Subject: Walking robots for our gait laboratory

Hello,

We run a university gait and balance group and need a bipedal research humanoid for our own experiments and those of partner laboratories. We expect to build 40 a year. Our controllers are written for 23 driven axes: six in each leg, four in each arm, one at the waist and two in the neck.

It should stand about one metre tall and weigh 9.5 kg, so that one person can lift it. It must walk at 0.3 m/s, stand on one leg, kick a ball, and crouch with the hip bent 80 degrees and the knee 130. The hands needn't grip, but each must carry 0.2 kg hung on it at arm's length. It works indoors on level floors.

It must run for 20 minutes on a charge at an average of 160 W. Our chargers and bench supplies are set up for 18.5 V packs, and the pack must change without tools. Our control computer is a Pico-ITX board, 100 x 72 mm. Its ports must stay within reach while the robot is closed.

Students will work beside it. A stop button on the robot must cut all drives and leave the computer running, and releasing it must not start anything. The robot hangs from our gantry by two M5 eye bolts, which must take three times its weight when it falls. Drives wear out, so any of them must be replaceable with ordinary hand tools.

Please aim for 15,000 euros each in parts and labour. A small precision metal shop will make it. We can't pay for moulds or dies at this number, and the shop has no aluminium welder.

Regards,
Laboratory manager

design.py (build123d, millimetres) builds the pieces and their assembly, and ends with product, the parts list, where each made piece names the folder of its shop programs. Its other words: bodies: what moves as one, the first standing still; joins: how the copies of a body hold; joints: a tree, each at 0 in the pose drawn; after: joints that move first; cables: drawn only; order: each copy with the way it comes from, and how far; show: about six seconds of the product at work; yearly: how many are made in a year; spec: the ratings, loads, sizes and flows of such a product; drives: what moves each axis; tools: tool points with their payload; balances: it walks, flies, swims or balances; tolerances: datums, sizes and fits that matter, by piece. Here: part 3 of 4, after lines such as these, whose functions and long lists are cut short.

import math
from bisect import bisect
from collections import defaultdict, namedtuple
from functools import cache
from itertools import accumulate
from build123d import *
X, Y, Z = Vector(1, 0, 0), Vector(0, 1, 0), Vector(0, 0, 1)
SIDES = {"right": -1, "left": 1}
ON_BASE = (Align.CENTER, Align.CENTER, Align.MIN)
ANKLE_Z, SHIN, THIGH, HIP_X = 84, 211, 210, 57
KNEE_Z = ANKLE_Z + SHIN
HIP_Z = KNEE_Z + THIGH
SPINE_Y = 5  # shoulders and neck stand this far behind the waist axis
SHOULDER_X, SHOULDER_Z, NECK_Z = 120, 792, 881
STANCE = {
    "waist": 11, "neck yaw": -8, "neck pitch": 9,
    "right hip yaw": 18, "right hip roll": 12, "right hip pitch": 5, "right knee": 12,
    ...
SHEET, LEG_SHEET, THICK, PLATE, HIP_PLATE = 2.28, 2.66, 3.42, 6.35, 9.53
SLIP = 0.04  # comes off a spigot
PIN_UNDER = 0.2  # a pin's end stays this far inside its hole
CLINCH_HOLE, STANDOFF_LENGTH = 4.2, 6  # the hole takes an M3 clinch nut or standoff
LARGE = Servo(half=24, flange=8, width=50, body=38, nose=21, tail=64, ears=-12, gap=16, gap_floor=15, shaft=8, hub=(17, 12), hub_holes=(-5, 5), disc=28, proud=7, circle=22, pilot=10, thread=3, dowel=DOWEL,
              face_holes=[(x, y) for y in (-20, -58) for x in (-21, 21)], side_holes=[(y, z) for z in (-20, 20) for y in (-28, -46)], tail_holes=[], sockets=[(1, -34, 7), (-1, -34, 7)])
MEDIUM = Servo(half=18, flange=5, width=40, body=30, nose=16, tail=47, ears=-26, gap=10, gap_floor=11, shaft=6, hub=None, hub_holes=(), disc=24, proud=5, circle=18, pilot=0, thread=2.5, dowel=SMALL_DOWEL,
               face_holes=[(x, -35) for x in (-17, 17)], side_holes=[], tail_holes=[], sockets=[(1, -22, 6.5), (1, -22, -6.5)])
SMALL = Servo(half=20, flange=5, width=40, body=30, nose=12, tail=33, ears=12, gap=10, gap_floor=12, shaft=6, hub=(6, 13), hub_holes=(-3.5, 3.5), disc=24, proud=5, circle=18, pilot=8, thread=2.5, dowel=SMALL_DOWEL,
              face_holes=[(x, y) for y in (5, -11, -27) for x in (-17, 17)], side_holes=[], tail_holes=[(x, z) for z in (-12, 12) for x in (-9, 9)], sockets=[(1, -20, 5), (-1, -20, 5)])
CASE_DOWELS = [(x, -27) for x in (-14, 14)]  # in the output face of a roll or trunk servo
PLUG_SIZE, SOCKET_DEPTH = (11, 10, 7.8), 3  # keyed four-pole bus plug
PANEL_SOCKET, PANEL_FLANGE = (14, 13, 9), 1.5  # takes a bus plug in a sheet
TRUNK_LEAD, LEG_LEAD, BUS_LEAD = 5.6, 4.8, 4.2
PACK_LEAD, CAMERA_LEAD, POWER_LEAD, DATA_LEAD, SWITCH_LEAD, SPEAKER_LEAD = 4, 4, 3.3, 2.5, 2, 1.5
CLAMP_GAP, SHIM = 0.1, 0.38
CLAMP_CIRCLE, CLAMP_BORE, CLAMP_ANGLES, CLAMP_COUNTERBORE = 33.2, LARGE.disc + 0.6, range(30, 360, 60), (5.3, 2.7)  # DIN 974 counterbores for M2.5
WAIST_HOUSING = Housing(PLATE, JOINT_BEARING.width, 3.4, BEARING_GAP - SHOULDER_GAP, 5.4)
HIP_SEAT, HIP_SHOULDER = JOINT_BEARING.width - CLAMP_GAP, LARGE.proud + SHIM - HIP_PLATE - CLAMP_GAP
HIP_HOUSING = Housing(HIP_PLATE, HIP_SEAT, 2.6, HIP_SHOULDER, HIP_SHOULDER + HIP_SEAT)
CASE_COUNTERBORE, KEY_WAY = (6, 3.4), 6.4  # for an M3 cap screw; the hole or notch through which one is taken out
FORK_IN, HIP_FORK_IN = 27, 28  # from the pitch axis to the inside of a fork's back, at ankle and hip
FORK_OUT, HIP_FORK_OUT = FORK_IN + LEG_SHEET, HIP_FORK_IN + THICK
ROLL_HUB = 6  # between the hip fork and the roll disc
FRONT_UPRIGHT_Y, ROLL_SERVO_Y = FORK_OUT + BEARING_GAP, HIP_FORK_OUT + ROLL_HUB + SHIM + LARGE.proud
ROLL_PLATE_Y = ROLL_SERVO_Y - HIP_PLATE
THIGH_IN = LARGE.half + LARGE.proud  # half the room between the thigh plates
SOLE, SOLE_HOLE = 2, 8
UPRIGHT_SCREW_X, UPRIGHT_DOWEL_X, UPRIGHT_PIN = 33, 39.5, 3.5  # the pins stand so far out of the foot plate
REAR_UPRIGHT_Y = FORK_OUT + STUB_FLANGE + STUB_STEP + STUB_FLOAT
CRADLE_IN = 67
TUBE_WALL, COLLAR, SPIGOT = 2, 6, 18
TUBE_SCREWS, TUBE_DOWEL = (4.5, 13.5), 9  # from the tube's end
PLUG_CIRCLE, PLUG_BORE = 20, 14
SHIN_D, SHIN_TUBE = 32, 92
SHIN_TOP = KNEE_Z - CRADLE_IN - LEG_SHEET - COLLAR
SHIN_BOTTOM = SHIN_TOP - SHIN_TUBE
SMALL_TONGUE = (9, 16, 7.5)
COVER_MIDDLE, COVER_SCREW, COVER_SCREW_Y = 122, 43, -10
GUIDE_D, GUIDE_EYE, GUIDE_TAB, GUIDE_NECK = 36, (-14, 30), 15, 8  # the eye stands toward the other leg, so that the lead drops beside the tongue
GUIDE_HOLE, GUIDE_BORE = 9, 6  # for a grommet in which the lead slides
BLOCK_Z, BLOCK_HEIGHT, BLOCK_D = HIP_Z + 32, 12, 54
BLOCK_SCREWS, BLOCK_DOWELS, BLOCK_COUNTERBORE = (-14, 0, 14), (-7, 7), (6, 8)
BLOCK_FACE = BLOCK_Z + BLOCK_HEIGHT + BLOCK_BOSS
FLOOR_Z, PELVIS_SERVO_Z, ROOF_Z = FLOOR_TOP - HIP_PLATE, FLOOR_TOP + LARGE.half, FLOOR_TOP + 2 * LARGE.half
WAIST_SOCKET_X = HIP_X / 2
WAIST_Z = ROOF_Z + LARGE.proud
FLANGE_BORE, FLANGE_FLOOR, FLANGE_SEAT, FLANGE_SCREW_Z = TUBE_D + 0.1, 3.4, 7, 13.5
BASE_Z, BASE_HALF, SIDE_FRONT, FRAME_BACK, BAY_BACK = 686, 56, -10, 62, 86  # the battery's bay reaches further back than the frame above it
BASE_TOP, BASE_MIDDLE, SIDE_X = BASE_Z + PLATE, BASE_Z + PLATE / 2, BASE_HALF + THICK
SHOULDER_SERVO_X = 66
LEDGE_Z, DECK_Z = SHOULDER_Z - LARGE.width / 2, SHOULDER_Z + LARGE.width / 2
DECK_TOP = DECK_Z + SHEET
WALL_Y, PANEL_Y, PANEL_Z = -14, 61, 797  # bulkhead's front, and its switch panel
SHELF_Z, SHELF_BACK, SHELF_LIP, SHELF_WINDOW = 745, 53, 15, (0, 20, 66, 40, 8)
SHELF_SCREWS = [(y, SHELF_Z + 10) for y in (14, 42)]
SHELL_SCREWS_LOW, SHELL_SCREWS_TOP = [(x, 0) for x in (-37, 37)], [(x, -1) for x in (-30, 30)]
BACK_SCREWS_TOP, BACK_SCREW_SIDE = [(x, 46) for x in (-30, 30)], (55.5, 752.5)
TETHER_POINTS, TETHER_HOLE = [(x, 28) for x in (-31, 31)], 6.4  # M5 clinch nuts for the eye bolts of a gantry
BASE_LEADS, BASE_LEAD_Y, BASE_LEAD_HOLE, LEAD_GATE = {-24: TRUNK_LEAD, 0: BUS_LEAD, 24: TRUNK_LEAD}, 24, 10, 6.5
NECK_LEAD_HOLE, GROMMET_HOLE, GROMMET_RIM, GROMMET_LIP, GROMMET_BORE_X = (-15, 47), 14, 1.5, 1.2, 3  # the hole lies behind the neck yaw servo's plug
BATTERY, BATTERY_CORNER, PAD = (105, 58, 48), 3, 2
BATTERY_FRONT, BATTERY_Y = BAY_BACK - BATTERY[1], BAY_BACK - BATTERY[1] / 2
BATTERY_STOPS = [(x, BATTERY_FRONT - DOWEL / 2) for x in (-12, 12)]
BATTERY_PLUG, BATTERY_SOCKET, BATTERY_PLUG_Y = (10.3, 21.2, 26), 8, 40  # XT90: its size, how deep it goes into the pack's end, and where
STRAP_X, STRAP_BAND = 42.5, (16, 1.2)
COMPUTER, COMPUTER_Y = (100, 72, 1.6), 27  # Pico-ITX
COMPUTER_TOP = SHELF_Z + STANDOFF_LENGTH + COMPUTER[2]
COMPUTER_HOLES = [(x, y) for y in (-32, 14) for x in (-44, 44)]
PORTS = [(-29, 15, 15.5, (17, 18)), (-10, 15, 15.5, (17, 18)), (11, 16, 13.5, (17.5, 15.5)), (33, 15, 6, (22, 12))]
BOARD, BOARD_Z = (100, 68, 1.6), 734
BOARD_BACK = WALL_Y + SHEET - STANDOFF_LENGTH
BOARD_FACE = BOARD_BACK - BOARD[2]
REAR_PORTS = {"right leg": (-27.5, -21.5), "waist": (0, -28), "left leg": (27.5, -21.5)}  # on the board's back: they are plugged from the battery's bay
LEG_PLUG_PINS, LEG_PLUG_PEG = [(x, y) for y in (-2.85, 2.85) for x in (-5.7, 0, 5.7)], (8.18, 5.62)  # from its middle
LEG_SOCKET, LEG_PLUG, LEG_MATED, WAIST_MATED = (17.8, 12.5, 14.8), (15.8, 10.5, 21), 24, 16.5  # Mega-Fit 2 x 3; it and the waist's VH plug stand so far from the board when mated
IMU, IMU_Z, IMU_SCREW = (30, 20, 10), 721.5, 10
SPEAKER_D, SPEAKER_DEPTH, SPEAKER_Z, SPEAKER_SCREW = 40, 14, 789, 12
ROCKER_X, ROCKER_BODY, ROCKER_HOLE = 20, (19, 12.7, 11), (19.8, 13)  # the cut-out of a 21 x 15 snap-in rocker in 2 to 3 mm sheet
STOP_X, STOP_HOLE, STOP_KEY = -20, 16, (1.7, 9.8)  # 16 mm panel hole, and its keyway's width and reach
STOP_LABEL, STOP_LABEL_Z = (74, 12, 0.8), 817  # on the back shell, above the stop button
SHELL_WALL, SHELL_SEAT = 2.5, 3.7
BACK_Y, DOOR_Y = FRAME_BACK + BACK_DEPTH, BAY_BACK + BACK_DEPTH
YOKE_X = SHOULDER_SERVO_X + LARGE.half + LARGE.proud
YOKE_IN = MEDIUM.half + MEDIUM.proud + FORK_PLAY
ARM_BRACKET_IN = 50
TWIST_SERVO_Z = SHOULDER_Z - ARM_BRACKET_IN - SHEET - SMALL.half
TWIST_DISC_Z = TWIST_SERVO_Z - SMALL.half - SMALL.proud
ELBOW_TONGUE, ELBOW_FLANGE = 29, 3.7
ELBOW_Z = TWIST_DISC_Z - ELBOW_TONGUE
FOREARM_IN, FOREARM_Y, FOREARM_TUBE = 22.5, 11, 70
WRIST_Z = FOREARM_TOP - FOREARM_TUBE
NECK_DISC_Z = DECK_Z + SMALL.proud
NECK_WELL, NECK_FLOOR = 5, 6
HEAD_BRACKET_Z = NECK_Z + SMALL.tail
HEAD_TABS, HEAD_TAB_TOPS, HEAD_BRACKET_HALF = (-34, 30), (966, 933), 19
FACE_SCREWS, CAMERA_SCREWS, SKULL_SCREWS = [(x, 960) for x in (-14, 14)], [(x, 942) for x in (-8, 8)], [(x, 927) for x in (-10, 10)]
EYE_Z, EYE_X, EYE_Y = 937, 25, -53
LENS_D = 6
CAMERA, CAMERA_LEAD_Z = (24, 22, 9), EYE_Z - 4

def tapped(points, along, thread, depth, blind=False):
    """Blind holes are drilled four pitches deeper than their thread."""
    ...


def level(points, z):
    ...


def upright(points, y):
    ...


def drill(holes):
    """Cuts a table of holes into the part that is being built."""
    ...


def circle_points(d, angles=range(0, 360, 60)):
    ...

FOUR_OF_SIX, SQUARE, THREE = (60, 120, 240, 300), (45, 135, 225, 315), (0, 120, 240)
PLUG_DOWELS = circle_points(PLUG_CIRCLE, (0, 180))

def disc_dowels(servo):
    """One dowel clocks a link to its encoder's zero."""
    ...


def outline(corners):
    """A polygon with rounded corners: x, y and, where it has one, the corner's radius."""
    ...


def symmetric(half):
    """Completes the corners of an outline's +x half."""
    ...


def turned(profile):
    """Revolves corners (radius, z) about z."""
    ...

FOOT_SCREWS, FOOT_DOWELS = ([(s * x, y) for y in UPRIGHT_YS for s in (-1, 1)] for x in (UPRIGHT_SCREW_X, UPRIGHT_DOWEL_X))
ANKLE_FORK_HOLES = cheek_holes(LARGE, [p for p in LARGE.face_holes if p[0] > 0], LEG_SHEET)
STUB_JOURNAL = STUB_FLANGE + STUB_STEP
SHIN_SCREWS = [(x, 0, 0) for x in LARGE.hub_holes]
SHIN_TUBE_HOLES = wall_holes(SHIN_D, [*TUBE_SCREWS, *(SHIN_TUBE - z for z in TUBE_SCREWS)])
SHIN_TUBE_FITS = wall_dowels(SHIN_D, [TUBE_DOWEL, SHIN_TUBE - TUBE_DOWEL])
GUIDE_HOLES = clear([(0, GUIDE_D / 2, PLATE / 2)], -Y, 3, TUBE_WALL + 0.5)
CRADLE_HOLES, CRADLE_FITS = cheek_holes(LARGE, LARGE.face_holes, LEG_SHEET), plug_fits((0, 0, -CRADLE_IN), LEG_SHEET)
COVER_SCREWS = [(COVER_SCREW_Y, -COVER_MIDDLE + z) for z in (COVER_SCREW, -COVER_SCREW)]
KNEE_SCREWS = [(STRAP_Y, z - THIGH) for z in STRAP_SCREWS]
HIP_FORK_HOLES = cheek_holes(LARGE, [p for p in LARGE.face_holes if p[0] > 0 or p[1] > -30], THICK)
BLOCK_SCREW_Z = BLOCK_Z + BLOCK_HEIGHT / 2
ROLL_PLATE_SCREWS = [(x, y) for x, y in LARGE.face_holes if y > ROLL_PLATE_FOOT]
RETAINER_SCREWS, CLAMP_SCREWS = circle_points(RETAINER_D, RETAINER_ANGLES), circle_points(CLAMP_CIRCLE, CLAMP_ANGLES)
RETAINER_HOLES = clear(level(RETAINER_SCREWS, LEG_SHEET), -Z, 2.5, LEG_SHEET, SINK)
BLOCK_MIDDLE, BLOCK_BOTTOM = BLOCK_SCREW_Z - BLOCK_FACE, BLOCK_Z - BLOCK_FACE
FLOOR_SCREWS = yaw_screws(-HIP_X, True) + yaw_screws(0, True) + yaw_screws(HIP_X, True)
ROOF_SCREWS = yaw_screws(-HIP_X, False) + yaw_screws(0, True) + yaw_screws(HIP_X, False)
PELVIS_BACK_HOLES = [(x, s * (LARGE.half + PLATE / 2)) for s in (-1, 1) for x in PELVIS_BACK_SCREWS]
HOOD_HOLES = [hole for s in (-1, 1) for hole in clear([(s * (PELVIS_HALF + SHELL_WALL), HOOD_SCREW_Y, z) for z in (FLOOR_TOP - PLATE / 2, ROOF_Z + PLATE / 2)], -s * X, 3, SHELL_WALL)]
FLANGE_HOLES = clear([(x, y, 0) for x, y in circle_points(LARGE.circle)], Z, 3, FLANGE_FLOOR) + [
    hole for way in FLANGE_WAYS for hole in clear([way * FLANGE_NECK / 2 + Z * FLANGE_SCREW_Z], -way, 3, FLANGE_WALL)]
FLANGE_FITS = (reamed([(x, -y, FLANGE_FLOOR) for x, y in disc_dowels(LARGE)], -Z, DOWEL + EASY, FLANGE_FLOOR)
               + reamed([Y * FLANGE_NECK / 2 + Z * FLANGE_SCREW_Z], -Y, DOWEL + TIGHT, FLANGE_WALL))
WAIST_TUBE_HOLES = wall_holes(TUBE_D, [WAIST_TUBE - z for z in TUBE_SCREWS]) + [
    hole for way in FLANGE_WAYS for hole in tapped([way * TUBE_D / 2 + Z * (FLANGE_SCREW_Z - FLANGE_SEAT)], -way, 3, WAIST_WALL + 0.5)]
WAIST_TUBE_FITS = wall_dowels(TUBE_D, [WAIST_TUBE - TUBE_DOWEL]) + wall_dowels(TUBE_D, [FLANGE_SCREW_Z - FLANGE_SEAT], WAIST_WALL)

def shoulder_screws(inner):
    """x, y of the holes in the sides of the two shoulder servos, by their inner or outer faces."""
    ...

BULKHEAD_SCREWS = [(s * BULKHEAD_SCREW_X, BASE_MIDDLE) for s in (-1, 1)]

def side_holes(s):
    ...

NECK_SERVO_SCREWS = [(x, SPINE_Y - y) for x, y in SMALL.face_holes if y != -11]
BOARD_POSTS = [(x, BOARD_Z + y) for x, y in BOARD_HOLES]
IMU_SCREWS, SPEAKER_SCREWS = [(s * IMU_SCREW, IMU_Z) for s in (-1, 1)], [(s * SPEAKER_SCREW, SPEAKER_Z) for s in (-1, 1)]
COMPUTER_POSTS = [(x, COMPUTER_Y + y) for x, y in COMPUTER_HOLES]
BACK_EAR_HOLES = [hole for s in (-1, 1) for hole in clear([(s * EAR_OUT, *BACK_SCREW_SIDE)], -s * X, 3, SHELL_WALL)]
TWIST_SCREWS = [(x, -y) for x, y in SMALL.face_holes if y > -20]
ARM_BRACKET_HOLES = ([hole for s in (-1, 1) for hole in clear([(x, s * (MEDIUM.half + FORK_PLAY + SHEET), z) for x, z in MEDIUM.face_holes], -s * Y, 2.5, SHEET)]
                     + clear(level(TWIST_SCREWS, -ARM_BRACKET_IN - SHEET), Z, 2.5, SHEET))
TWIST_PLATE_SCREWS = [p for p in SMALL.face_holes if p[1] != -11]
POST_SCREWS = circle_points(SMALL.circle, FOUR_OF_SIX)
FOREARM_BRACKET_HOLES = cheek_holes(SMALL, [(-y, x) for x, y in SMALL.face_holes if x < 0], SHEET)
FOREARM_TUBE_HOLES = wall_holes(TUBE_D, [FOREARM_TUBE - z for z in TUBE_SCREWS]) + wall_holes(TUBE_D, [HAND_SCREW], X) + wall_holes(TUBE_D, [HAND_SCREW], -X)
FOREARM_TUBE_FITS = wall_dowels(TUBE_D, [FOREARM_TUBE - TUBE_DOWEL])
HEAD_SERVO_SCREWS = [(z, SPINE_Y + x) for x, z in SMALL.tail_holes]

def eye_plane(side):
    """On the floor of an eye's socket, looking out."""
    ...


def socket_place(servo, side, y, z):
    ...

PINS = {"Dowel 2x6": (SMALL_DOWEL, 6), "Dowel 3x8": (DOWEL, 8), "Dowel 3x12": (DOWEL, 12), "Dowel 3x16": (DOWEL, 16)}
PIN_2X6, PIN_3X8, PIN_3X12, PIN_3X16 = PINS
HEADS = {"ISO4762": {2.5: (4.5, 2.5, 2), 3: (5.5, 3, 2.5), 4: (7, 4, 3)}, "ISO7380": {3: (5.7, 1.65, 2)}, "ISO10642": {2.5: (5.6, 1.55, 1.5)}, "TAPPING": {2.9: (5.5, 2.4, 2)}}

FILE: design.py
SCREWS = {
    "Cap screw M2.5x6, nylon patch": ("ISO4762", 2.5, 6), "Cap screw M2.5x8, thread lock": ("ISO4762", 2.5, 8), "Cap screw M2.5x10, thread lock": ("ISO4762", 2.5, 10),
    "Cap screw M2.5x20, thread lock": ("ISO4762", 2.5, 20),
    "Cap screw M3x8, thread lock": ("ISO4762", 3, 8), "Cap screw M3x12, thread lock": ("ISO4762", 3, 12), "Cap screw M3x16, thread lock": ("ISO4762", 3, 16),
    "Cap screw M4x20, thread lock": ("ISO4762", 4, 20), "Cap screw M4x45, thread lock": ("ISO4762", 4, 45),
    "Button screw M3x6, nylon patch": ("ISO7380", 3, 6), "Button screw M3x8, nylon patch": ("ISO7380", 3, 8), "Button screw M3x16, nylon patch": ("ISO7380", 3, 16),
    "Countersunk screw M2.5x8, thread lock": ("ISO10642", 2.5, 8), "Tapping screw 2.9x9.5": ("TAPPING", 2.9, 9.5),
}
CAP_25X6, CAP_25X8, CAP_25X10, CAP_25X20, CAP_3X8, CAP_3X12, CAP_3X16, CAP_4X20, CAP_4X45, BUTTON_3X6, BUTTON_3X8, BUTTON_3X16, SUNK_25X8, TAPPING = SCREWS


def make_screw(name):
    standard, d, length = SCREWS[name]
    across, high, key = HEADS[standard][d]
    r, head = d / 2, across / 2
    top = {"ISO4762": [(r, 0), (head, 0), (head, high - 0.3), (head - 0.3, high), (0, high)],
           "ISO7380": [(r, 0), (head, 0), (head, 0.25), (0.8 * head, 0.6 * high), (0.45 * head, high), (0, high)],
           "ISO10642": [(r, -high), (head, 0), (0, 0)],
           "TAPPING": [(r, 0), (head, 0), (head, 1.4), (0.65 * head, high), (0, high)]}[standard]
    tip = [(0.3, -length), (r, 2.3 - length)] if standard == "TAPPING" else [(r - 0.3, -length), (r, 0.3 - length)]
    with BuildPart() as screw:
        turned([(0, -length), *tip, *top])
        with BuildSketch(Plane.XY.offset(top[-1][1])):
            if standard == "TAPPING":
                Rectangle(3, 0.7)
                Rectangle(0.7, 3)
            else:
                RegularPolygon(key / 2, 6, major_radius=False)
        extrude(amount=-0.55 * high, mode=Mode.SUBTRACT)
    return screw.part


def make_standoff():
    with BuildPart() as post:
        Cylinder(CLINCH_HOLE / 2, STANDOFF_LENGTH, align=ON_BASE)
        Hole(1.5)
    return post.part


def make_clinch_nut(thread=3, shank=CLINCH_HOLE, across=6.3, high=1.5):
    with BuildPart() as nut:
        turned([(thread / 2, -0.9), (shank / 2, -0.9), (shank / 2, 0), (across / 2, 0), (across / 2, high), (thread / 2, high)])
    return nut.part


def make_tether_nut():
    return make_clinch_nut(5, TETHER_HOLE, 8.7, 2)


def grommet(panel, hole, bores):
    """It is slit, and is put round its leads; a bore of their own size grips them. bores: x and diameter."""
    groove, lip = hole / 2, hole / 2 + GROMMET_RIM
    with BuildPart() as part:
        turned([(0, -GROMMET_LIP), (lip - 1, -GROMMET_LIP), (lip, 0), (groove, 0), (groove, panel), (lip, panel), (lip, panel + GROMMET_LIP), (0, panel + GROMMET_LIP)])
        for x, d in bores:
            with Locations((x, 0)):
                Hole(d / 2)
    return part.part


def make_guide_grommet():
    return grommet(PLATE, GUIDE_HOLE, [(0, GUIDE_BORE)])


def make_base_grommet(lead):
    return grommet(PLATE, BASE_LEAD_HOLE, [(0, lead)])

def make_deck_grommet():
    return grommet(SHEET, GROMMET_HOLE, [(-GROMMET_BORE_X, BUS_LEAD), (GROMMET_BORE_X, CAMERA_LEAD)])


def make_leg_socket():
    # It stands on the board's back, its latch's catch toward +y
    with BuildPart() as socket:
        Box(*LEG_SOCKET, align=ON_BASE)
        with Locations(*LEG_PLUG_PINS):
            Cylinder(0.8, 3.5, align=(Align.CENTER, Align.CENTER, Align.MAX))
        with Locations((0, LEG_SOCKET[1] / 2, LEG_SOCKET[2])):
            Box(3.4, 1.5, 4, align=(Align.CENTER, Align.MIN, Align.MAX))
        with Locations((0, 0, LEG_MATED - LEG_PLUG[2])):
            Box(LEG_PLUG[0] - SLIP, *LEG_PLUG[1:], align=ON_BASE, mode=Mode.SUBTRACT)
    return socket.part


def make_leg_plug():
    # As it stands in its socket, with its thumb latch
    with BuildPart() as plug:
        with Locations((0, 0, LEG_MATED)):
            Box(*LEG_PLUG, align=(Align.CENTER, Align.CENTER, Align.MAX))
            Box(*LEG_SOCKET[:2], LEG_MATED - LEG_SOCKET[2], align=(Align.CENTER, Align.CENTER, Align.MAX))
            with Locations((0, LEG_SOCKET[1] / 2, -1)):
                Box(5, 3.5, 7, align=(Align.CENTER, Align.MIN, Align.MAX))
    return plug.part


BATTERY_PORT = Plane((BATTERY[0] / 2 - BATTERY_SOCKET, BATTERY_PLUG_Y - BATTERY_Y, BATTERY[2] / 2), x_dir=Y, z_dir=X)


def battery_plug_section(grow=0):
    """XT90: two corners are cut off as a key."""
    return outline(symmetric([(BATTERY_PLUG[0] / 2 + grow, -BATTERY_PLUG[1] / 2), (BATTERY_PLUG[0] / 2 + grow, BATTERY_PLUG[1] / 2 - 2.5), (BATTERY_PLUG[0] / 2 - 2.5, BATTERY_PLUG[1] / 2)]))


def make_battery_plug():
    with BuildPart() as plug:
        extrude(battery_plug_section(), amount=BATTERY_PLUG[2])
    return plug.part


def make_battery():
    with BuildPart() as pack:
        Box(*BATTERY, align=ON_BASE)
        fillet(pack.edges().filter_by(Axis.X), BATTERY_CORNER)
        extrude(BATTERY_PORT * battery_plug_section(-SLIP / 2), amount=BATTERY_SOCKET, mode=Mode.SUBTRACT)
    return pack.part


def make_battery_strap():
    """Round the pack and the chest's base."""
    high = BATTERY[2] + PAD + PLATE
    with BuildPart() as strap:
        with BuildSketch(Plane.YZ):
            with Locations((0, high / 2)):
                RectangleRounded(BATTERY[1] + 2 * STRAP_BAND[1], high + 2 * STRAP_BAND[1], STRAP_BAND[1])
                Rectangle(BATTERY[1], high, mode=Mode.SUBTRACT)
        extrude(amount=STRAP_BAND[0] / 2, both=True)
    return strap.part


def make_computer():
    """Its board, with the drive and the port sockets along the rear edge."""
    with BuildPart() as computer:
        Box(*COMPUTER, align=ON_BASE)
        with Locations(*COMPUTER_HOLES):
            Hole(1.6)
        for x, width, height, _ in PORTS:
            with Locations((x, COMPUTER[1] / 2 - 8, COMPUTER[2])):
                Box(width, 18, height, align=ON_BASE)
            with Locations(*[(x, COMPUTER[1] / 2, COMPUTER[2] + z) for z in ([4, 12] if height > 15 else [height / 2])]):
                Box(width - 2.5, 16, 5 if height > 15 else height - 2, mode=Mode.SUBTRACT)
        with Locations((0, -6, 0)):
            Box(51, 30, 3, align=(Align.CENTER, Align.CENTER, Align.MAX))
    return computer.part


def make_computer_cooler():
    with BuildPart() as cooler:
        Box(68, 42, 16, align=ON_BASE)
        with Locations((-14, 0, 16)):
            Hole(17, 10)
            Cylinder(7, 10, align=(Align.CENTER, Align.CENTER, Align.MAX))
        with Locations((20, 0, 16)):
            with GridLocations(4, 0, 6, 1):
                Box(2, 42, 24, mode=Mode.SUBTRACT)
    return cooler.part


IMU_HOLES = tapped([(s * IMU_SCREW, 0, 0) for s in (-1, 1)], Z, 3, 6)
SPEAKER_HOLES = tapped([(s * SPEAKER_SCREW, 0, 0) for s in (-1, 1)], Z, 3, 6)
CAMERA_HOLES = tapped([(x, z - EYE_Z, 0) for x, z in CAMERA_SCREWS], Z, 2.5, 6)


def make_inertial_unit():
    with BuildPart() as unit:
        Box(*IMU, align=ON_BASE)
        drill(IMU_HOLES)
    return unit.part


def make_speaker():
    with BuildPart() as speaker:
        turned([(0, 0), (SPEAKER_D / 2, 0), (SPEAKER_D / 2, SPEAKER_DEPTH), (17, SPEAKER_DEPTH), (7, SPEAKER_DEPTH - 4), (4, SPEAKER_DEPTH - 2), (0, SPEAKER_DEPTH - 2)])
        drill(SPEAKER_HOLES)
    return speaker.part


def make_camera():
    with BuildPart() as camera:
        Box(*CAMERA, align=ON_BASE)
        Cylinder(LENS_D / 2, 23, align=ON_BASE)
        drill(CAMERA_HOLES)
    return camera.part


def make_main_switch():
    """Its two wings fill the cut-out's length and open behind the sheet."""
    end = ROCKER_HOLE[0] / 2
    with BuildPart() as switch:
        Box(*ROCKER_BODY, align=(Align.CENTER, Align.CENTER, Align.MAX))
        extrude(Plane.XZ * outline(symmetric([(ROCKER_BODY[0] / 2, -9), (end + 0.5, -SHEET), (end, -SHEET), (end, 0)])), amount=2, both=True)
        with Locations((-3.5, 0, -14), (3.5, 0, -14)):
            Box(0.8, 4.8, 6.2)
        Box(21, 15, 2, align=ON_BASE)
        extrude(Plane.XZ * outline([(-8.3, 2), (8.3, 2), (8.3, 5.1), (-8.3, 2.6)]), amount=5, both=True)
    return switch.part


def make_stop_button_nut():
    with BuildPart() as nut:
        with BuildSketch():
            RegularPolygon(9.5, 6, major_radius=False)
            Circle(STOP_HOLE / 2, mode=Mode.SUBTRACT)
        extrude(amount=3)
    return nut.part


def make_stop_label():
    # Says that the drives run only with the gantry hooked on
    with BuildPart() as label:
        with BuildSketch():
            RectangleRounded(*STOP_LABEL[:2], 1)
        extrude(amount=STOP_LABEL[2])
    return label.part


def make_stop_button():
    """A mushroom head on a 16 mm barrel, keyed against the twist that frees it."""
    with BuildPart() as button:
        turned([(0, -19), (7.5, -19), (7.5, -8), (STOP_HOLE / 2, -8), (STOP_HOLE / 2, 0), (10, 0), (10, 3), (6, 3), (6, 9), (12, 9), (12, 14, 3), (0, 16)])
        Box(STOP_KEY[0] - 0.2, STOP_KEY[1] - 0.3, 2, align=(Align.CENTER, Align.MAX, Align.MAX))
    return button.part


# ================================================================ axes
# The ranges are the controller's limits, in degrees from standing straight. Hip pitch backward, knee and ankle pitch end
# a few degrees before their links meet; waist, neck and arms end within the slack of their leads
Joint = namedtuple("Joint", "on moves at axis low high")
JOINTS = {
    "waist": Joint("pelvis", "chest", (0, 0, WAIST_Z), Z, -45, 45),
    "neck yaw": Joint("chest", "neck", (0, SPINE_Y, NECK_DISC_Z), Z, -90, 90),
    "neck pitch": Joint("neck", "head", (0, SPINE_Y, NECK_Z), X, -30, 45),
}
for name, s in SIDES.items():
    hip, knee, ankle = ((s * HIP_X, 0, z) for z in (HIP_Z, KNEE_Z, ANKLE_Z))
    shoulder, elbow = ((s * SHOULDER_X, SPINE_Y, z) for z in (SHOULDER_Z, ELBOW_Z))
    JOINTS |= {
        f"{name} hip yaw": Joint("pelvis", f"{name} hip", hip, s * Z, -20, 45),
        f"{name} hip roll": Joint(f"{name} hip", f"{name} hip gimbal", hip, -s * Y, -31, 28),
        f"{name} hip pitch": Joint(f"{name} hip gimbal", f"{name} thigh", hip, -X, -30, 90),
        f"{name} knee": Joint(f"{name} thigh", f"{name} shin", knee, X, -10, 145),
        f"{name} ankle pitch": Joint(f"{name} shin", f"{name} ankle gimbal", ankle, -X, -40, 35),
        f"{name} ankle roll": Joint(f"{name} ankle gimbal", f"{name} foot", ankle, -s * Y, -23, 23),
        f"{name} shoulder pitch": Joint("chest", f"{name} shoulder", shoulder, -X, -150, 150),
        f"{name} shoulder roll": Joint(f"{name} shoulder", f"{name} upper arm", shoulder, -s * Y, 0, 125),
        f"{name} arm twist": Joint(f"{name} upper arm", f"{name} elbow link", elbow, -s * Z, -90, 90),
        f"{name} elbow": Joint(f"{name} elbow link", f"{name} forearm", elbow, -X, 0, 105),
    }


# Where other joints stand while one goes through its whole range: the other limb keeps clear, and the knee folds in a crouch.
MAKE_WAY = {}
for name, other in (("right", "left"), ("left", "right")):
    MAKE_WAY |= {f"{name} hip yaw": {f"{other} hip yaw": -20}, f"{name} hip roll": {f"{other} hip pitch": 70}, f"{name} hip pitch": {f"{name} hip roll": 0}}
    MAKE_WAY[f"{name} knee"] = {f"{name} hip pitch": 70, f"{name} ankle pitch": 35}
    MAKE_WAY[f"{name} arm twist"] = {f"{other} arm twist": 0}
    MAKE_WAY[f"{name} shoulder pitch"] = {f"{name} arm twist": 0}


def leg_length(name):
    pitch, knee = (math.radians(STANCE[f"{name} {joint}"]) for joint in ("hip pitch", "knee"))
    return THIGH * math.cos(pitch) + SHIN * math.cos(knee - pitch)


HIP_HEIGHT = leg_length("right") * math.cos(math.radians(STANCE["right hip roll"]))
STANCE["left hip roll"] = math.degrees(math.acos(HIP_HEIGHT / leg_length("left")))
for name in SIDES:
    STANCE[f"{name} ankle pitch"] = STANCE[f"{name} knee"] - STANCE[f"{name} hip pitch"]
    STANCE[f"{name} ankle roll"] = -STANCE[f"{name} hip roll"]

FRAMES = {"pelvis": Pos(0, 0, HIP_HEIGHT - THIGH - SHIN)}
for name, joint in JOINTS.items():
    FRAMES[joint.moves] = FRAMES[joint.on] * Pos(joint.at) * Location((0, 0, 0), joint.axis, STANCE[name]) * Pos(joint.at).inverse()


def point(link, p):
    return [round(v, 3) for v in (FRAMES[link] * Pos(p)).position]


def direction(link, way):
    return [round(v, 5) for v in (FRAMES[link] * Pos(way)).position - FRAMES[link].position]


# ================================================================ where the copies go, in the order of assembly
PLACES, BODIES, JOINS, DRIVES, SOCKETS = defaultdict(list), {link: [] for link in FRAMES}, [], [], {}
ORDER, OPEN_GROUPS = [], []
BATTERY_PLACE = Pos(0, BATTERY_Y, BASE_TOP + PAD)
PELVIS_BACK_PLACE = Location(Plane((0, LARGE.tail, PELVIS_SERVO_Z), -X, Y))
WAIST_SOCKET_PLACE = PELVIS_BACK_PLACE * Pos(-WAIST_SOCKET_X, 0, SHEET)
WAIST_PLUG_PLACE = WAIST_SOCKET_PLACE * Pos(0, 0, PANEL_FLANGE - SOCKET_DEPTH)
LEG_SOCKET_PLACES = [Location(Plane((x, BOARD_BACK, BOARD_Z + z), -s * X, Y)) for name, s in SIDES.items() for x, z in [REAR_PORTS[f"{name} leg"]]]
SMALL_PIN = (PIN_2X6, 3)


def at(origin, z=Z, x=None):
    return Location(Plane(Vector(origin), x_dir=x or (Y if abs(z.X) > 0.9 else X), z_dir=z))


def place(piece, link, where=Location()):
    PLACES[piece].append(FRAMES[link] * where)
    BODIES[link].append(copy := f"{piece}-{len(PLACES[piece])}")
    return copy


def step(copies, link, way=None, travel=80, **words):
    (OPEN_GROUPS[-1] if OPEN_GROUPS else ORDER).append({"put": copies, **({"from": direction(link, way), "travel": travel} if way else {}), **words})


def put(piece, link, where=Location(), way=None, travel=80):
    step([copy := place(piece, link, where)], link, way, travel)
    return copy


def screw(kind, link, points, out, frame=Location(), well=0):
    """Screws whose heads bear at these points and look out that way; points and way are in the frame given."""
    way = (frame * Pos(out)).position - frame.position
    step([place(kind, link, frame * at(p, out)) for p in points], link, way, SCREWS[kind][2] + well + 2)


def screw_holes(kind, link, holes, frame=Location()):
    for out in {tuple(-hole.along): 0 for hole in holes}:
        screw(kind, link, [hole.at for hole in holes if tuple(-hole.along) == out], Vector(out), frame)


def begin():
    """What follows is built aside."""
    OPEN_GROUPS.append([])


def finish(name, link, way=None, travel=80, **words):
    """... and goes in as one."""
    ORDER.append({"group": name, "steps": OPEN_GROUPS.pop()})
    step([f"@{name}"], link, way, travel, **words)


# Stall torque in N m, speed in degrees a second, grams. The lasting torque is taken as two fifths of stall
Rating = namedtuple("Rating", "bought stall speed grams")
XL = Rating("SAM-210 smart servo actuator, 18.5 V, 20.6 N m, coreless motor, steel spur gears, magnetic encoder, RS-485", 20.6, 250, 335)
L = Rating("SAM-160 smart servo actuator, 18.5 V, 15.7 N m, coreless motor, steel spur gears, magnetic encoder, RS-485", 15.7, 200, 310)
M = Rating("SAM-100 smart servo actuator, 18.5 V, 9.8 N m, coreless motor, steel spur gears, magnetic encoder, RS-485", 9.8, 200, 150)
S = Rating("SAM-30 smart servo actuator, 18.5 V, 2.9 N m, brushed motor, metal spur gears, magnetic encoder, RS-485", 2.9, 300, 85)
Module = namedtuple("Module", "case output servo rating discs")
PITCH_SERVO = Module("Leg pitch servo case", "Leg pitch servo twin disc output", LARGE, XL, (-1, 1))
ANKLE_SERVO = Module("Leg pitch servo case", "Leg pitch servo hub output", LARGE, XL, ())
ROLL_SERVO = Module("Leg roll servo case", "Leg roll servo output", LARGE, XL, (1,))
TRUNK_SERVO = Module("Trunk servo case", "Trunk servo output", LARGE, L, (1,))
SHOULDER_SERVO = Module("Shoulder roll servo case", "Shoulder roll servo output", MEDIUM, M, (-1, 1))
TWIST_SERVO = Module("Small servo case", "Small servo disc output", SMALL, S, (1,))
HUB_SERVO = Module("Small servo case", "Small servo hub output", SMALL, S, ())
MODULES = [PITCH_SERVO, ANKLE_SERVO, ROLL_SERVO, TRUNK_SERVO, SHOULDER_SERVO, TWIST_SERVO, HUB_SERVO]


def dowels(kind, link, holder, points, out, proud, frame=Location()):
    """Pins that are pressed into the holder until they stand so far out from these points."""
    length = PINS[kind][1]
    pins = [place(kind, link, frame * at(Vector(p) + out * (proud - length), out)) for p in points]
    step(pins, link, (frame * Pos(out)).position - frame.position, length + 2)
    JOINS.extend([pin, holder, "press"] for pin in pins)


def cross_dowels(link, holder, holes, frame):
    """They are pressed through a wall, to just under its face."""
    for hole in holes:
        dowels(PIN_3X8, link, holder, [hole.at], -hole.along, -PIN_UNDER, frame)


def servo(module, name, link, middle, axis, tail, plugs, way=None, travel=80, across=None, pin=None, doweled=False):
    """A servo with its bus plugs, its case on link. plugs: for each one, the way that its socket looks. across: the way of the output's x.
    pin: the dowel in each disc, and the thickness that it passes. doweled: the case is pinned to its plate. Gives the output."""
    joint, size = JOINTS[name], module.servo
    frame, turning = at(middle, axis, axis.cross(tail)), joint.moves if link == joint.on else joint.on
    shaft = at(middle, axis, across) if across else frame
    case, output = place(module.case, link, frame), place(module.output, turning, shaft)
    DRIVES.append({"joint": name, "by": [case, output], "rated": round(0.4 * module.rating.stall, 1), "peak": module.rating.stall, "speed": module.rating.speed})
    begin()
    step([case, output], link)
    for s in module.discs if pin else ():
        dowels(pin[0], turning, output, level(disc_dowels(size), s * (size.half + size.proud)), s * Z, pin[1] - PIN_UNDER, shaft)
    if doweled:
        dowels(PIN_3X12, link, case, level(CASE_DOWELS, size.half), Z, PLATE - PIN_UNDER, frame)
    free, SOCKETS[name] = list(size.sockets), []
    for look in plugs:
        free.remove(socket := next(s for s in free if s[0] * axis.cross(tail).dot(look) > 0))
        where = frame * socket_place(size, *socket)
        JOINS.append([put("Bus plug", link, where, look, 10), case, "press"])  # it also latches
        SOCKETS[name].append((link, where.position + look * (SOCKET_DEPTH + (4.5 if size is LARGE else 3)), axis))
    finish(f"{name} servo", link, way, travel)
    return output


def bearing(name, link, inner_link, where, way):
    """Gives the outer and the inner ring."""
    step(rings := [place(f"{name} outer ring", link, where), place(f"{name} inner ring", inner_link, where)], link, way, 20)
    return rings


def joint_bearing(plate, link, inner_link, where, way):
    """Gives the inner ring."""
    outer, inner = bearing("Joint bearing", link, inner_link, where, way)
    JOINS.append([outer, plate, "glue"])
    return inner


def hip_bearing(plate, link, inner_link, face):
    """The bearing with its retainer, and the clamp ring laid on it from behind. face: on the plate's outer face, as the servo lies. Gives the inner ring."""
    out = (face * Pos(Z)).position - face.position
    inner = joint_bearing(plate, link, inner_link, face * Pos(0, 0, -HIP_SEAT), out)
    put("Bearing retainer", link, retainer := face * Pos(0, 0, CLAMP_GAP), out, 20)
    screw_holes(SUNK_25X8, link, RETAINER_HOLES, retainer)
    put("Clamp ring", inner_link, face * Pos(0, 0, -HIP_SEAT - SHEET), -out, 20)
    return inner


def shim(link, face, way):
    put("Disc shim", link, face * Pos(0, 0, LARGE.proud - HIP_PLATE), way, 20)


def disc_screws(kind, link, module, centre, out, across, angles=range(0, 360, 60)):
    middle = [(0, 0)] * (not module.servo.pilot)
    screw(kind, link, level(circle_points(module.servo.circle, angles) + middle, 0), Z, at(centre, out, across))


def plug_screws(link, centre, kind=BUTTON_3X8):
    screw(kind, link, level(circle_points(PLUG_CIRCLE, SQUARE), 0), Z, Pos(centre))


def plug_dowels(link, plug, top, thickness, kind=PIN_3X8):
    dowels(kind, link, plug, level(PLUG_DOWELS, 0), Z, thickness - PIN_UNDER, Pos(top))


def clinch_nuts(link, sheet, points, out, kind="Clinch nut"):
    for p in points:
        JOINS.append([put(kind, link, at(p, out), out, 6), sheet, "press"])


def build_pelvis():
    """Gives the inner ring of the waist's bearing."""
    rings, faces = {}, {name: at((s * HIP_X, 0, FLOOR_Z), -Z, X) for name, s in SIDES.items()}
    floor = put("Pelvis floor", "pelvis", Pos(0, 0, FLOOR_Z))
    for name, s in SIDES.items():
        rings[name] = hip_bearing(floor, "pelvis", f"{name} hip", faces[name])
        servo(TRUNK_SERVO, f"{name} hip yaw", "pelvis", (s * HIP_X, 0, PELVIS_SERVO_Z), -Z, Y, [s * X], Z, pin=(PIN_3X12, BLOCK_HEIGHT / 2), doweled=True)
    servo(TRUNK_SERVO, "waist", "pelvis", (0, 0, PELVIS_SERVO_Z), Z, Y, [X], Z, pin=(PIN_3X8, FLANGE_FLOOR), doweled=True)
    screw(CAP_3X12, "pelvis", level(FLOOR_SCREWS, FLOOR_Z + HIP_HOUSING.well), -Z, well=HIP_HOUSING.well)
    begin()
    roof = put("Pelvis roof", "pelvis", Pos(0, 0, ROOF_Z))
    waist_ring = joint_bearing(roof, "pelvis", "chest", Pos(0, 0, ROOF_Z + PLATE - WAIST_HOUSING.seat), Z)
    finish("pelvis roof", "pelvis", Z)
    screw(CAP_3X8, "pelvis", level(ROOF_SCREWS, ROOF_Z + PLATE - WAIST_HOUSING.well), Z, well=WAIST_HOUSING.well)
    begin()
    back = put("Pelvis back", "pelvis", PELVIS_BACK_PLACE)
    JOINS.append([put("Panel socket", "pelvis", WAIST_SOCKET_PLACE, Y, 15), back, "snap"])
    finish("pelvis back", "pelvis", Y)
    screw(BUTTON_3X8, "pelvis", level(PELVIS_BACK_HOLES, SHEET), Z, PELVIS_BACK_PLACE)
    put("Pelvis cover", "pelvis", way=Z)
    screw_holes(BUTTON_3X8, "pelvis", HOOD_HOLES)
    for name, s in SIDES.items():
        link, top = f"{name} hip", Pos(s * HIP_X, 0, BLOCK_FACE)
        shim(link, faces[name], -Z)
        JOINS.append([block := put("Hip block", link, top, -Z), rings[name], "glue"])
        screw(CAP_25X20, link, level(CLAMP_SCREWS, BLOCK_BOTTOM + CLAMP_COUNTERBORE[1]), -Z, top, well=CLAMP_COUNTERBORE[1])
        disc_screws(CAP_3X16, link, TRUNK_SERVO, (s * HIP_X, 0, BLOCK_Z + BLOCK_COUNTERBORE[1]), -Z, X)
        dowels(PIN_3X12, link, block, [(x, ROLL_PLATE_Y, BLOCK_MIDDLE) for x in BLOCK_DOWELS], Y, PLATE - PIN_UNDER, top)
    return waist_ring


def build_lower_leg(name, s):
    foot, gimbal, shin = f"{name} foot", f"{name} ankle gimbal", f"{name} shin"
    ankle, knee, tube_foot = (Vector(s * HIP_X, 0, z) for z in (ANKLE_Z, KNEE_Z, SHIN_BOTTOM))
    servo(ROLL_SERVO, f"{name} ankle roll", foot, ankle - Y * (FRONT_UPRIGHT_Y + PLATE + LARGE.half), Y, -Z, [-s * X], doweled=True)
    front = at(ankle - Y * (FRONT_UPRIGHT_Y + PLATE), Y, -X)
    put("Front upright", foot, front, Y)
    screw(CAP_3X8, foot, level(LARGE.face_holes, PLATE - CASE_COUNTERBORE[1]), Z, front, well=CASE_COUNTERBORE[1])
    begin()
    front_fork = put("Ankle fork", gimbal, at(ankle, Z, -X))
    dowels(PIN_3X8, gimbal, front_fork, upright(disc_dowels(LARGE), -FORK_IN - PIN_UNDER), -Y, PINS[PIN_3X8][1], Pos(ankle))
    finish(f"{name} front fork", gimbal, Y)
    disc_screws(BUTTON_3X8, gimbal, ROLL_SERVO, ankle - Y * FORK_IN, Y, X)
    begin()
    servo(ANKLE_SERVO, f"{name} ankle pitch", gimbal, ankle, -s * X, -Z, [Y], across=Y)
    ankle_tongue = put("Shin tongue", shin, root := at(tube_foot, -Z, -Y), Z)
    screw(CAP_4X45, shin, SHIN_SCREWS, -Z, root, well=SPIGOT)
    finish(f"{name} ankle pitch servo with tongue", gimbal, Y)
    screw_holes(CAP_3X8, gimbal, ANKLE_FORK_HOLES, at(ankle, Z, -X))
    begin()
    axle = put("Stub axle", gimbal, at(ankle + Y * FORK_OUT, Y, X))
    JOINS.append([bearing("Idler bearing", foot, gimbal, at(ankle + Y * (FORK_OUT + STUB_JOURNAL), Y), Y)[1], axle, "press"])
    put("Ankle fork", gimbal, Pos(ankle), -Y)
    disc_screws(BUTTON_3X6, gimbal, ROLL_SERVO, ankle + Y * FORK_IN, -Y, X, THREE)
    finish(f"{name} rear fork", gimbal, Y)
    screw_holes(CAP_3X8, gimbal, ANKLE_FORK_HOLES, Pos(ankle))
    put("Rear upright", foot, at(ankle + Y * (REAR_UPRIGHT_Y + PLATE), -Y, X), Y)
    begin()
    plate = put(f"{name.title()} foot plate", foot, under := Pos(s * HIP_X, 0, SOLE))
    dowels(PIN_3X8, foot, plate, level(FOOT_DOWELS, PLATE), Z, UPRIGHT_PIN, under)
    finish(f"{name} foot plate", foot, -Z)
    screw(CAP_3X12, foot, level(FOOT_SCREWS, CASE_COUNTERBORE[1]), -Z, under, well=CASE_COUNTERBORE[1])
    JOINS.append([put("Sole", foot, at((s * HIP_X, 0, SOLE * (s < 0)), s * Z, s * X), -Z), plate, "glue"])
    put("Shin tube", shin, Pos(tube_foot), Z)
    cross_dowels(shin, ankle_tongue, SHIN_TUBE_FITS[:1], Pos(tube_foot))
    guide = put("Cable guide", shin, ring := at(tube_foot + Z * (TUBE_SCREWS[1] - s * PLATE / 2), s * Z, s * X), Z, SHIN_TUBE)
    screw_holes(BUTTON_3X8, shin, GUIDE_HOLES, ring)
    screw_holes(BUTTON_3X6, shin, SHIN_TUBE_HOLES[:1], Pos(tube_foot))  # ends short of the M4 heads in the tongue's bore
    JOINS.append([put("Guide grommet", shin, ring * Pos(GUIDE_EYE), Z, 10), guide, "snap"])
    begin()
    plug = put("Shin plug", shin, Pos(s * HIP_X, 0, SHIN_TOP))
    plug_dowels(shin, plug, (s * HIP_X, 0, SHIN_TOP + COLLAR), LEG_SHEET)
    finish(f"{name} shin plug", shin, Z)
    cross_dowels(shin, plug, SHIN_TUBE_FITS[1:], Pos(tube_foot))
    screw_holes(BUTTON_3X8, shin, SHIN_TUBE_HOLES[2:], Pos(tube_foot))
    put("Knee cradle", shin, Pos(knee), Z)
    plug_screws(shin, knee - Z * CRADLE_IN)
    servo(PITCH_SERVO, f"{name} knee", shin, knee, -s * X, -Z, [-Y], Z, pin=(PIN_3X8, THICK))
    screw_holes(CAP_3X8, shin, CRADLE_HOLES, Pos(knee))


def build_leg(name, s):
    link, gimbal, thigh = f"{name} hip", f"{name} hip gimbal", f"{name} thigh"
    hip = Vector(s * HIP_X, 0, HIP_Z)

    def thigh_plate(side):
        put("Thigh plate", thigh, at(hip + X * (side * THIGH_IN - THICK * (side < 0)), X, Y), side * X)
        disc_screws(CAP_3X8, thigh, PITCH_SERVO, hip + X * side * (THIGH_IN + THICK), side * X, Y)

    def thigh_screws(side):
        face = hip + X * side * (THIGH_IN + THICK)
        disc_screws(CAP_3X8, thigh, PITCH_SERVO, face - Z * THIGH, side * X, Y)
        screw(TAPPING, thigh, [face + Vector(0, y, z) for y, z in COVER_SCREWS + KNEE_SCREWS], side * X)

    begin()
    plate = put("Roll plate", link, at(hip + Y * ROLL_SERVO_Y, -Y, X))
    ring = hip_bearing(plate, link, gimbal, face := at(hip + Y * ROLL_PLATE_Y, -Y, X))
    begin()
    hub = put("Roll hub", gimbal, recess := at(hip + Y * (HIP_FORK_OUT + ROLL_HUB), Y, -X))
    dowels(PIN_3X16, gimbal, hub, level(disc_dowels(LARGE), -ROLL_HUB), -Z, THICK - PIN_UNDER, recess)
    finish(f"{name} roll hub", gimbal, -Y)
    JOINS.append([hub, ring, "glue"])
    screw(CAP_25X8, gimbal, level(CLAMP_SCREWS, CLAMP_COUNTERBORE[1] - ROLL_HUB), -Z, recess, well=CLAMP_COUNTERBORE[1])
    shim(gimbal, face, Y)
    servo(ROLL_SERVO, f"{name} hip roll", link, hip + Y * (ROLL_SERVO_Y + LARGE.half), -Y, -Z, [s * X], Y, doweled=True)
    screw(CAP_3X12, link, level(ROLL_PLATE_SCREWS, -HIP_HOUSING.well), Z, face, well=HIP_HOUSING.well)
    put("Hip fork", gimbal, Pos(hip), -Y)
    disc_screws(CAP_3X16, gimbal, ROLL_SERVO, hip + Y * HIP_FORK_IN, -Y, X)
    servo(PITCH_SERVO, f"{name} hip pitch", gimbal, hip, -s * X, -Z, [-Y], -Z, 100, pin=(PIN_3X8, THICK))
    screw_holes(BUTTON_3X8, gimbal, HIP_FORK_HOLES, Pos(hip))
    thigh_plate(s)
    begin()
    build_lower_leg(name, s)
    finish(f"{name} lower leg", thigh, -s * X)
    put("Thigh cover", thigh, Pos(hip - Z * COVER_MIDDLE), -Y)
    put("Knee strap", thigh, Pos(hip - Z * THIGH), -Y)
    thigh_screws(s)
    thigh_plate(-s)
    thigh_screws(-s)
    finish(f"{name} leg", link, path=[direction(link, Y * (PLATE + 1)), direction(link, -Z * 60)])
    screw(CAP_4X20, link, [(s * HIP_X + x, ROLL_SERVO_Y, BLOCK_SCREW_Z) for x in BLOCK_SCREWS], Y)

def build_chest(waist_ring):
    link, tube_foot = "chest", Pos(0, 0, WAIST_Z + FLANGE_SEAT)
    JOINS.append([flange := put("Waist flange", link, Pos(0, 0, WAIST_Z), Z), waist_ring, "glue"])
    disc_screws(CAP_3X8, link, TRUNK_SERVO, (0, 0, WAIST_Z + FLANGE_FLOOR), Z, X)
    put("Waist tube", link, tube_foot, Z)
    cross_dowels(link, flange, FLANGE_FITS[1:], Pos(0, 0, WAIST_Z))
    screw_holes(BUTTON_3X8, link, FLANGE_HOLES[6:], Pos(0, 0, WAIST_Z))
    begin()
    plug = put("Tube plug", link, Pos(0, 0, BASE_Z - COLLAR))
    plug_dowels(link, plug, (0, 0, BASE_Z), PLATE, PIN_3X12)
    base = put("Chest base", link, way=Z)
    plug_screws(link, (0, 0, BASE_TOP), CAP_3X12)
    dowels(PIN_3X16, link, base, level(BATTERY_STOPS, BASE_Z + PIN_UNDER), Z, PINS[PIN_3X16][1])  # the pack is pushed in against them
    sides = []
    for name, s in SIDES.items():
        JOINS.append([put("Battery pad", link, Pos(s * STRAP_X, BATTERY_Y, BASE_TOP), Z), base, "glue"])
        sides.append(put(f"{name.title()} chest side", link, way=s * X))
        screw_holes(BUTTON_3X8, link, side_holes(s)[:2])
    begin()
    shelf = put("Shelf", link)
    for s in (-1, 1):
        clinch_nuts(link, shelf, [(s * (BASE_HALF - SHEET), y, z) for y, z in SHELF_SCREWS], -s * X)
    for p in level(COMPUTER_POSTS, SHELF_Z):
        JOINS.append([put("Standoff", link, Pos(p), -Z, 12), shelf, "press"])
    board = Vector(0, COMPUTER_Y, SHELF_Z + STANDOFF_LENGTH)
    step([place("Computer", link, Pos(board)), place("Computer cooler", link, Pos(board + Vector(0, -8, COMPUTER[2])))], link, Z)
    screw(BUTTON_3X6, link, level(COMPUTER_POSTS, COMPUTER_TOP), Z)
    finish("computer shelf", link, Y, 100)
    screw_holes(BUTTON_3X8, link, side_holes(-1)[2:4] + side_holes(1)[2:4])
    for name, s in SIDES.items():
        servo(TRUNK_SERVO, f"{name} shoulder pitch", link, (s * SHOULDER_SERVO_X, SPINE_Y, SHOULDER_Z), s * X, Y, [Z], Z, across=Y, pin=(PIN_3X8, SHEET))
        screw(CAP_3X8, link, [(x, y, LEDGE_Z - THICK) for x, y in shoulder_screws(False) if s * x > 0], -Z)
    begin()
    bulkhead = put("Bulkhead", link)
    for p in upright(BOARD_POSTS, WALL_Y + SHEET):
        JOINS.append([put("Standoff", link, at(p, -Y), Y, 12), bulkhead, "press"])
    clinch_nuts(link, bulkhead, level(SHELL_SCREWS_TOP + BACK_SCREWS_TOP, DECK_Z), -Z)
    clinch_nuts(link, bulkhead, level(TETHER_POINTS, DECK_Z), -Z, "Tether nut")
    JOINS.append([put("Deck grommet", link, Pos(*NECK_LEAD_HOLE, DECK_Z), Z, 20), bulkhead, "snap"])
    put("Speaker", link, at((0, WALL_Y, SPEAKER_Z), -Y), -Y)
    screw(BUTTON_3X6, link, upright(SPEAKER_SCREWS, WALL_Y + SHEET), Y)
    JOINS.append([put("Main switch", link, at((ROCKER_X, PANEL_Y + SHEET, PANEL_Z), Y), Y, 30), bulkhead, "snap"])
    put("Stop button", link, at((STOP_X, PANEL_Y + SHEET, PANEL_Z), Y), Y, 30)
    put("Stop button nut", link, at((STOP_X, PANEL_Y, PANEL_Z), -Y), -Y, 25)
    servo(TWIST_SERVO, "neck yaw", link, (0, SPINE_Y, DECK_Z - SMALL.half), Z, Y, [X, -X], -Z, across=Y, pin=SMALL_PIN)
    screw(CAP_25X6, link, level(NECK_SERVO_SCREWS, DECK_TOP), Z)
    put("Inertial unit", link, at((0, WALL_Y + SHEET, IMU_Z), Y), Y)
    screw(BUTTON_3X6, link, upright(IMU_SCREWS, WALL_Y), -Y)
    begin()
    controller = put("Controller board", link, at((0, BOARD_BACK, BOARD_Z), -Y))
    sockets = [put("Leg socket", link, where, Y, 20) for where in LEG_SOCKET_PLACES]
    JOINS.extend([socket, controller, "solder"] for socket in sockets)
    finish("controller", link, -Y)
    screw(BUTTON_3X6, link, upright(BOARD_POSTS, BOARD_FACE), -Y)
    finish("bulkhead", link, -Y, 110)
    screw(CAP_3X8, link, level(shoulder_screws(True), DECK_TOP), Z)
    screw(BUTTON_3X8, link, upright(BULKHEAD_SCREWS, WALL_Y), -Y)
    put("Chest shell", link, way=-Y)
    screw(BUTTON_3X8, link, level(SHELL_SCREWS_TOP, DECK_TOP + SHELL_SEAT), Z, well=8)
    screw(BUTTON_3X8, link, level(SHELL_SCREWS_LOW, BASE_Z - SHELL_SEAT), -Z, well=8)
    back = put("Back shell", link, way=Y)
    screw(BUTTON_3X8, link, level(BACK_SCREWS_TOP, DECK_TOP + SHELL_SEAT), Z)
    screw_holes(BUTTON_3X6, link, BACK_EAR_HOLES)
    JOINS.append([put("Stop label", link, at((0, BACK_Y, STOP_LABEL_Z), Y), Y, 20), back, "glue"])
    finish("chest", link, Z)
    cross_dowels(link, plug, WAIST_TUBE_FITS[:1], tube_foot)
    screw_holes(BUTTON_3X8, link, WAIST_TUBE_HOLES[:2], tube_foot)
    close_bay(base, sides, sockets)


def close_bay(base, sides, sockets):
    """The leads of legs and waist come up through the base's window, are plugged into the board's back and get their grommets; then the pack goes in."""
    link = "chest"
    JOINS.append([put("Bus plug", "pelvis", WAIST_PLUG_PLACE, Y, 10), "Panel socket-1", "press"])
    for socket, where in zip(sockets, LEG_SOCKET_PLACES):
        JOINS.append([put("Leg plug", link, where, Y), socket, "press"])  # it also latches
    for x in BASE_LEADS:
        step([ring := place("Leg grommet" if x else "Waist grommet", link, Pos(x, BASE_LEAD_Y, BASE_Z))], link, path=[direction(link, Z * 20), direction(link, Y * 80)])
        JOINS.append([ring, base, "snap"])  # it goes in round its leads
    battery = put("Battery", link, BATTERY_PLACE, Y)
    JOINS.append([put("Battery plug", link, BATTERY_PLACE * Location(BATTERY_PORT), X, 30), battery, "press"])
    for s in (-1, 1):
        step([strap := place("Battery strap", link, Pos(s * STRAP_X, BATTERY_Y, BASE_Z))], link, in_place="tied")
        JOINS.extend([[strap, battery, "tie"], [strap, base, "tie"]])  # they close by hook and loop
    door = put("Battery door", link, way=Y, travel=40)
    JOINS.extend([door, side, "snap"] for side in sides)


def tongue_screws(link, axis):
    screw(BUTTON_3X16, link, [Vector(axis) + Vector(0, -SMALL_TONGUE[1] / 2, z) for z in SMALL.hub_holes], -Y)


def build_arm(name, s):
    yoke, upper, tongue_link, forearm = (f"{name} {link}" for link in ("shoulder", "upper arm", "elbow link", "forearm"))
    shoulder, elbow = Vector(s * SHOULDER_X, SPINE_Y, SHOULDER_Z), Vector(s * SHOULDER_X, SPINE_Y, ELBOW_Z)
    put("Shoulder yoke", yoke, at((s * YOKE_X, SPINE_Y, SHOULDER_Z), s * Z, s * X), s * X)
    disc_screws(BUTTON_3X8, yoke, TRUNK_SERVO, (s * (YOKE_X + SHEET), SPINE_Y, SHOULDER_Z), s * X, Y)
    begin()
    servo(TWIST_SERVO, f"{name} arm twist", upper, (shoulder.X, SPINE_Y, TWIST_SERVO_Z), -Z, Y, [s * X, -s * X], across=Y, pin=SMALL_PIN)
    put("Twist plate", upper, guard := at((shoulder.X, SPINE_Y, TWIST_SERVO_Z - SMALL.half), -Z, X), -Z)
    screw(CAP_25X6, upper, level(TWIST_PLATE_SCREWS, SHEET), Z, guard)
    put("Arm bracket", upper, Pos(shoulder), Z)
    screw(CAP_25X6, upper, level(TWIST_SCREWS, -ARM_BRACKET_IN), Z, Pos(shoulder))
    discs = servo(SHOULDER_SERVO, f"{name} shoulder roll", upper, shoulder, -s * Y, -Z, [s * X, s * X], Z)
    screw_holes(CAP_25X6, upper, ARM_BRACKET_HOLES[:4], Pos(shoulder))
    dowels(PIN_2X6, yoke, discs, upright(disc_dowels(MEDIUM), MEDIUM.half + MEDIUM.proud), Y, SHEET, Pos(shoulder))
    post = at((shoulder.X, SPINE_Y, TWIST_DISC_Z), -Z, -Y)
    put("Elbow tongue", tongue_link, post, -Z)
    screw(CAP_25X8, tongue_link, level(POST_SCREWS, ELBOW_FLANGE), Z, post)
    begin()
    servo(HUB_SERVO, f"{name} elbow", forearm, elbow, s * X, Y, [Z], across=Y)
    finish(f"{name} elbow", tongue_link, -Z)
    tongue_screws(tongue_link, elbow)
    begin()
    wrist = Vector(shoulder.X, SPINE_Y + FOREARM_Y, WRIST_Z)
    plug = put("Tube plug", forearm, Pos(wrist + Z * FOREARM_TUBE))
    plug_dowels(forearm, plug, wrist + Z * (FOREARM_TUBE + COLLAR), SHEET)
    put("Forearm bracket", forearm, Pos(elbow), Z)
    plug_screws(forearm, elbow + Vector(0, FOREARM_Y, -FOREARM_IN))
    put("Forearm tube", forearm, Pos(wrist), -Z)
    cross_dowels(forearm, plug, FOREARM_TUBE_FITS, Pos(wrist))
    screw_holes(BUTTON_3X8, forearm, FOREARM_TUBE_HOLES[:2], Pos(wrist))
    put(f"{name.title()} hand", forearm, Pos(wrist), -Z)
    screw_holes(TAPPING, forearm, FOREARM_TUBE_HOLES[2:], Pos(wrist))
    finish(f"{name} forearm", forearm, -Z)
    screw_holes(CAP_25X6, forearm, FOREARM_BRACKET_HOLES, Pos(elbow))
    finish(f"{name} arm", yoke, path=[direction(yoke, -Z * MEDIUM.disc / 2), direction(yoke, s * X * 80)])
    for side in (-1, 1):
        disc_screws(CAP_25X6, yoke, SHOULDER_SERVO, shoulder + Y * side * (YOKE_IN + SHEET), side * Y, X)


def build_head():
    post = at((0, SPINE_Y, NECK_DISC_Z), Z, -Y)
    put("Neck post", "neck", post, Z)
    screw(CAP_25X10, "neck", level(POST_SCREWS, NECK_FLOOR), Z, post)
    begin()
    servo(HUB_SERVO, "neck pitch", "head", (0, SPINE_Y, NECK_Z), -X, Z, [Y], across=Y)
    finish("neck pitch", "neck", Z)
    tongue_screws("neck", (0, SPINE_Y, NECK_Z))
    begin()
    clinch_nuts("head", put("Head bracket", "head"), upright(SKULL_SCREWS, HEAD_TABS[1] - SHEET), -Y)
    finish("head bracket", "head", Z)
    screw(CAP_25X6, "head", level(HEAD_SERVO_SCREWS, HEAD_BRACKET_Z + SHEET), Z)
    put("Camera", "head", at((0, HEAD_TABS[0], EYE_Z), -Y), -Y)
    screw(CAP_25X6, "head", upright(CAMERA_SCREWS, HEAD_TABS[0] + SHEET), Y)
    begin()
    face = put("Face", "head")
    for name, s in SIDES.items():
        JOINS.append([put(f"{name.title()} eye", "head", Location(eye_plane(s)), eye_plane(s).z_dir, 20), face, "glue"])
    finish("face", "head", -Y)
    screw(TAPPING, "head", upright(FACE_SCREWS, HEAD_TABS[0] + SHEET), Y)
    put("Skull", "head", way=Y)
    screw(BUTTON_3X8, "head", upright(SKULL_SCREWS, HEAD_TABS[1] + SHELL_SEAT), Y)


waist_ring = build_pelvis()
for name, s in SIDES.items():
    build_leg(name, s)
build_chest(waist_ring)
build_head()
for name, s in SIDES.items():
    build_arm(name, s)


# ================================================================ leads
# Each servo holds its own motor bridge, encoder, current limit and overload cut-out; it has no brake. At lasting torque and at peak
# a SAM-210 draws 3 and 7.5 A, a SAM-160 2.3 and 5.7, a SAM-100 1.4 and 3.6, a SAM-30 0.45 and 1.1.
# Rails, all made on the controller board, at 18.5 V (21 V full):
#   Pack      9 A walking, 47 A with all 23 drives at their lasting torque, 117 A with all at peak: XT90 plug, 10 AWG PTFE pair soldered to the board.
#             The plug is pulled from outside, at the chest's left side. The pack is charged out of the robot, by a charger of its own.
#   Servos    60 A fuse, shunt, and two MOSFET switches in series. Each switch is held on by a latch of its own, and each of the stop button's
#             two closed contacts feeds 5 V to one latch's clear input: pressed, or with a core broken or touching the frame, the button
#             cuts all 23 drives and leaves the computer running. Freeing the button doesn't set the latches. Only a new start command does,
#             and the servos then wake limp. The controller reads both contacts, and before each start feeds them one at a time, which finds
#             a short between the cores, and tests both switches. It opens them on the computer's word or when its link falls silent,
#             and above 50 A lowers the servos' limits.
#   Leg       17 A lasting, 43 A peak: 25 A fuse, Mega-Fit plug with two 23 A contacts a pole, each with a 16 AWG PTFE core, to the hip pitch servo, and one
#             core a pole on to knee, ankle pitch and ankle roll (9 and 23 A). The lead is spliced behind each 10 A bus plug, which so carries only its own servo.
#   Arm       4.6 and 11.5 A: 8 A fuse, VH plug, 18 AWG, spliced at the shoulder pitch servo; 5.8 A at most go on through roll, twist and elbow.
#   Waist     2.3 and 5.7 A: 5 A fuse, VH plug, 18 AWG, through the socket in the pelvis's back.
#   Neck      0.9 and 2.2 A: 3 A fuse, VH plug, 18 AWG, through yaw to pitch.
#   Computer  1 A, from ahead of the servos' fuse, through a 3 A fuse of its own and the main switch; with that switch off, the servos' switches
#             are open too. The computer feeds its own fan and the camera (USB, 5 V, 0.2 A), and reaches the controller by a USB lead.
#   Logic     5 V, 1 A, from a step-down module behind the main switch: controller, RS-485 driver, inertial unit (I2C lead), amplifier (audio and speaker leads).
# Each bus lead has an RS-485 pair beside its power cores, and 10 mm or more to spare at the ends of the ranges that it crosses.
CABLES = []
GUIDED = [(HIP_X + GUIDE_EYE[0], GUIDE_EYE[1], SHIN_BOTTOM + TUBE_SCREWS[1] + way * PLATE / 2, -Z) for way in (1, -1)]
ELBOW_LOOPS = {"right": [(149, -8, 725), (155, -19, 716), (154, -19, 700)], "left": [(147, -9, 729), (159, -24, 718), (156, -23, 698)]}
BATTERY_LEADS = (BATTERY_PLACE * Location(BATTERY_PORT) * Pos(-BATTERY_PLUG[0] / 2, 0, BATTERY_PLUG[2] - 2)).position


def lead(d, start, runs, end, side=1, finish="black rubber"):
    """From one plug to another. An end is a link, a point and the way out; a run is a link and its points, mirrored for the right side."""
    stops = [start, *((link, (side * x, y, z), *way) for link, *points in runs for x, y, z, *way in points), (*end[:2], -end[2])]
    spots = [Vector(point(link, p)) for link, p, *_ in stops]
    chords = [(b - a).normalized() for a, b in zip(spots, spots[1:])]
    ways = [direction(link, *way) if way else (chords[k - 1] + chords[k]).normalized() for k, (link, _, *way) in enumerate(stops)]
    CABLES.append({"d": d, "finish": finish, "through": [[link, list(spot), [round(v, 4) for v in way]] for (link, *_), spot, way in zip(stops, spots, ways)]})
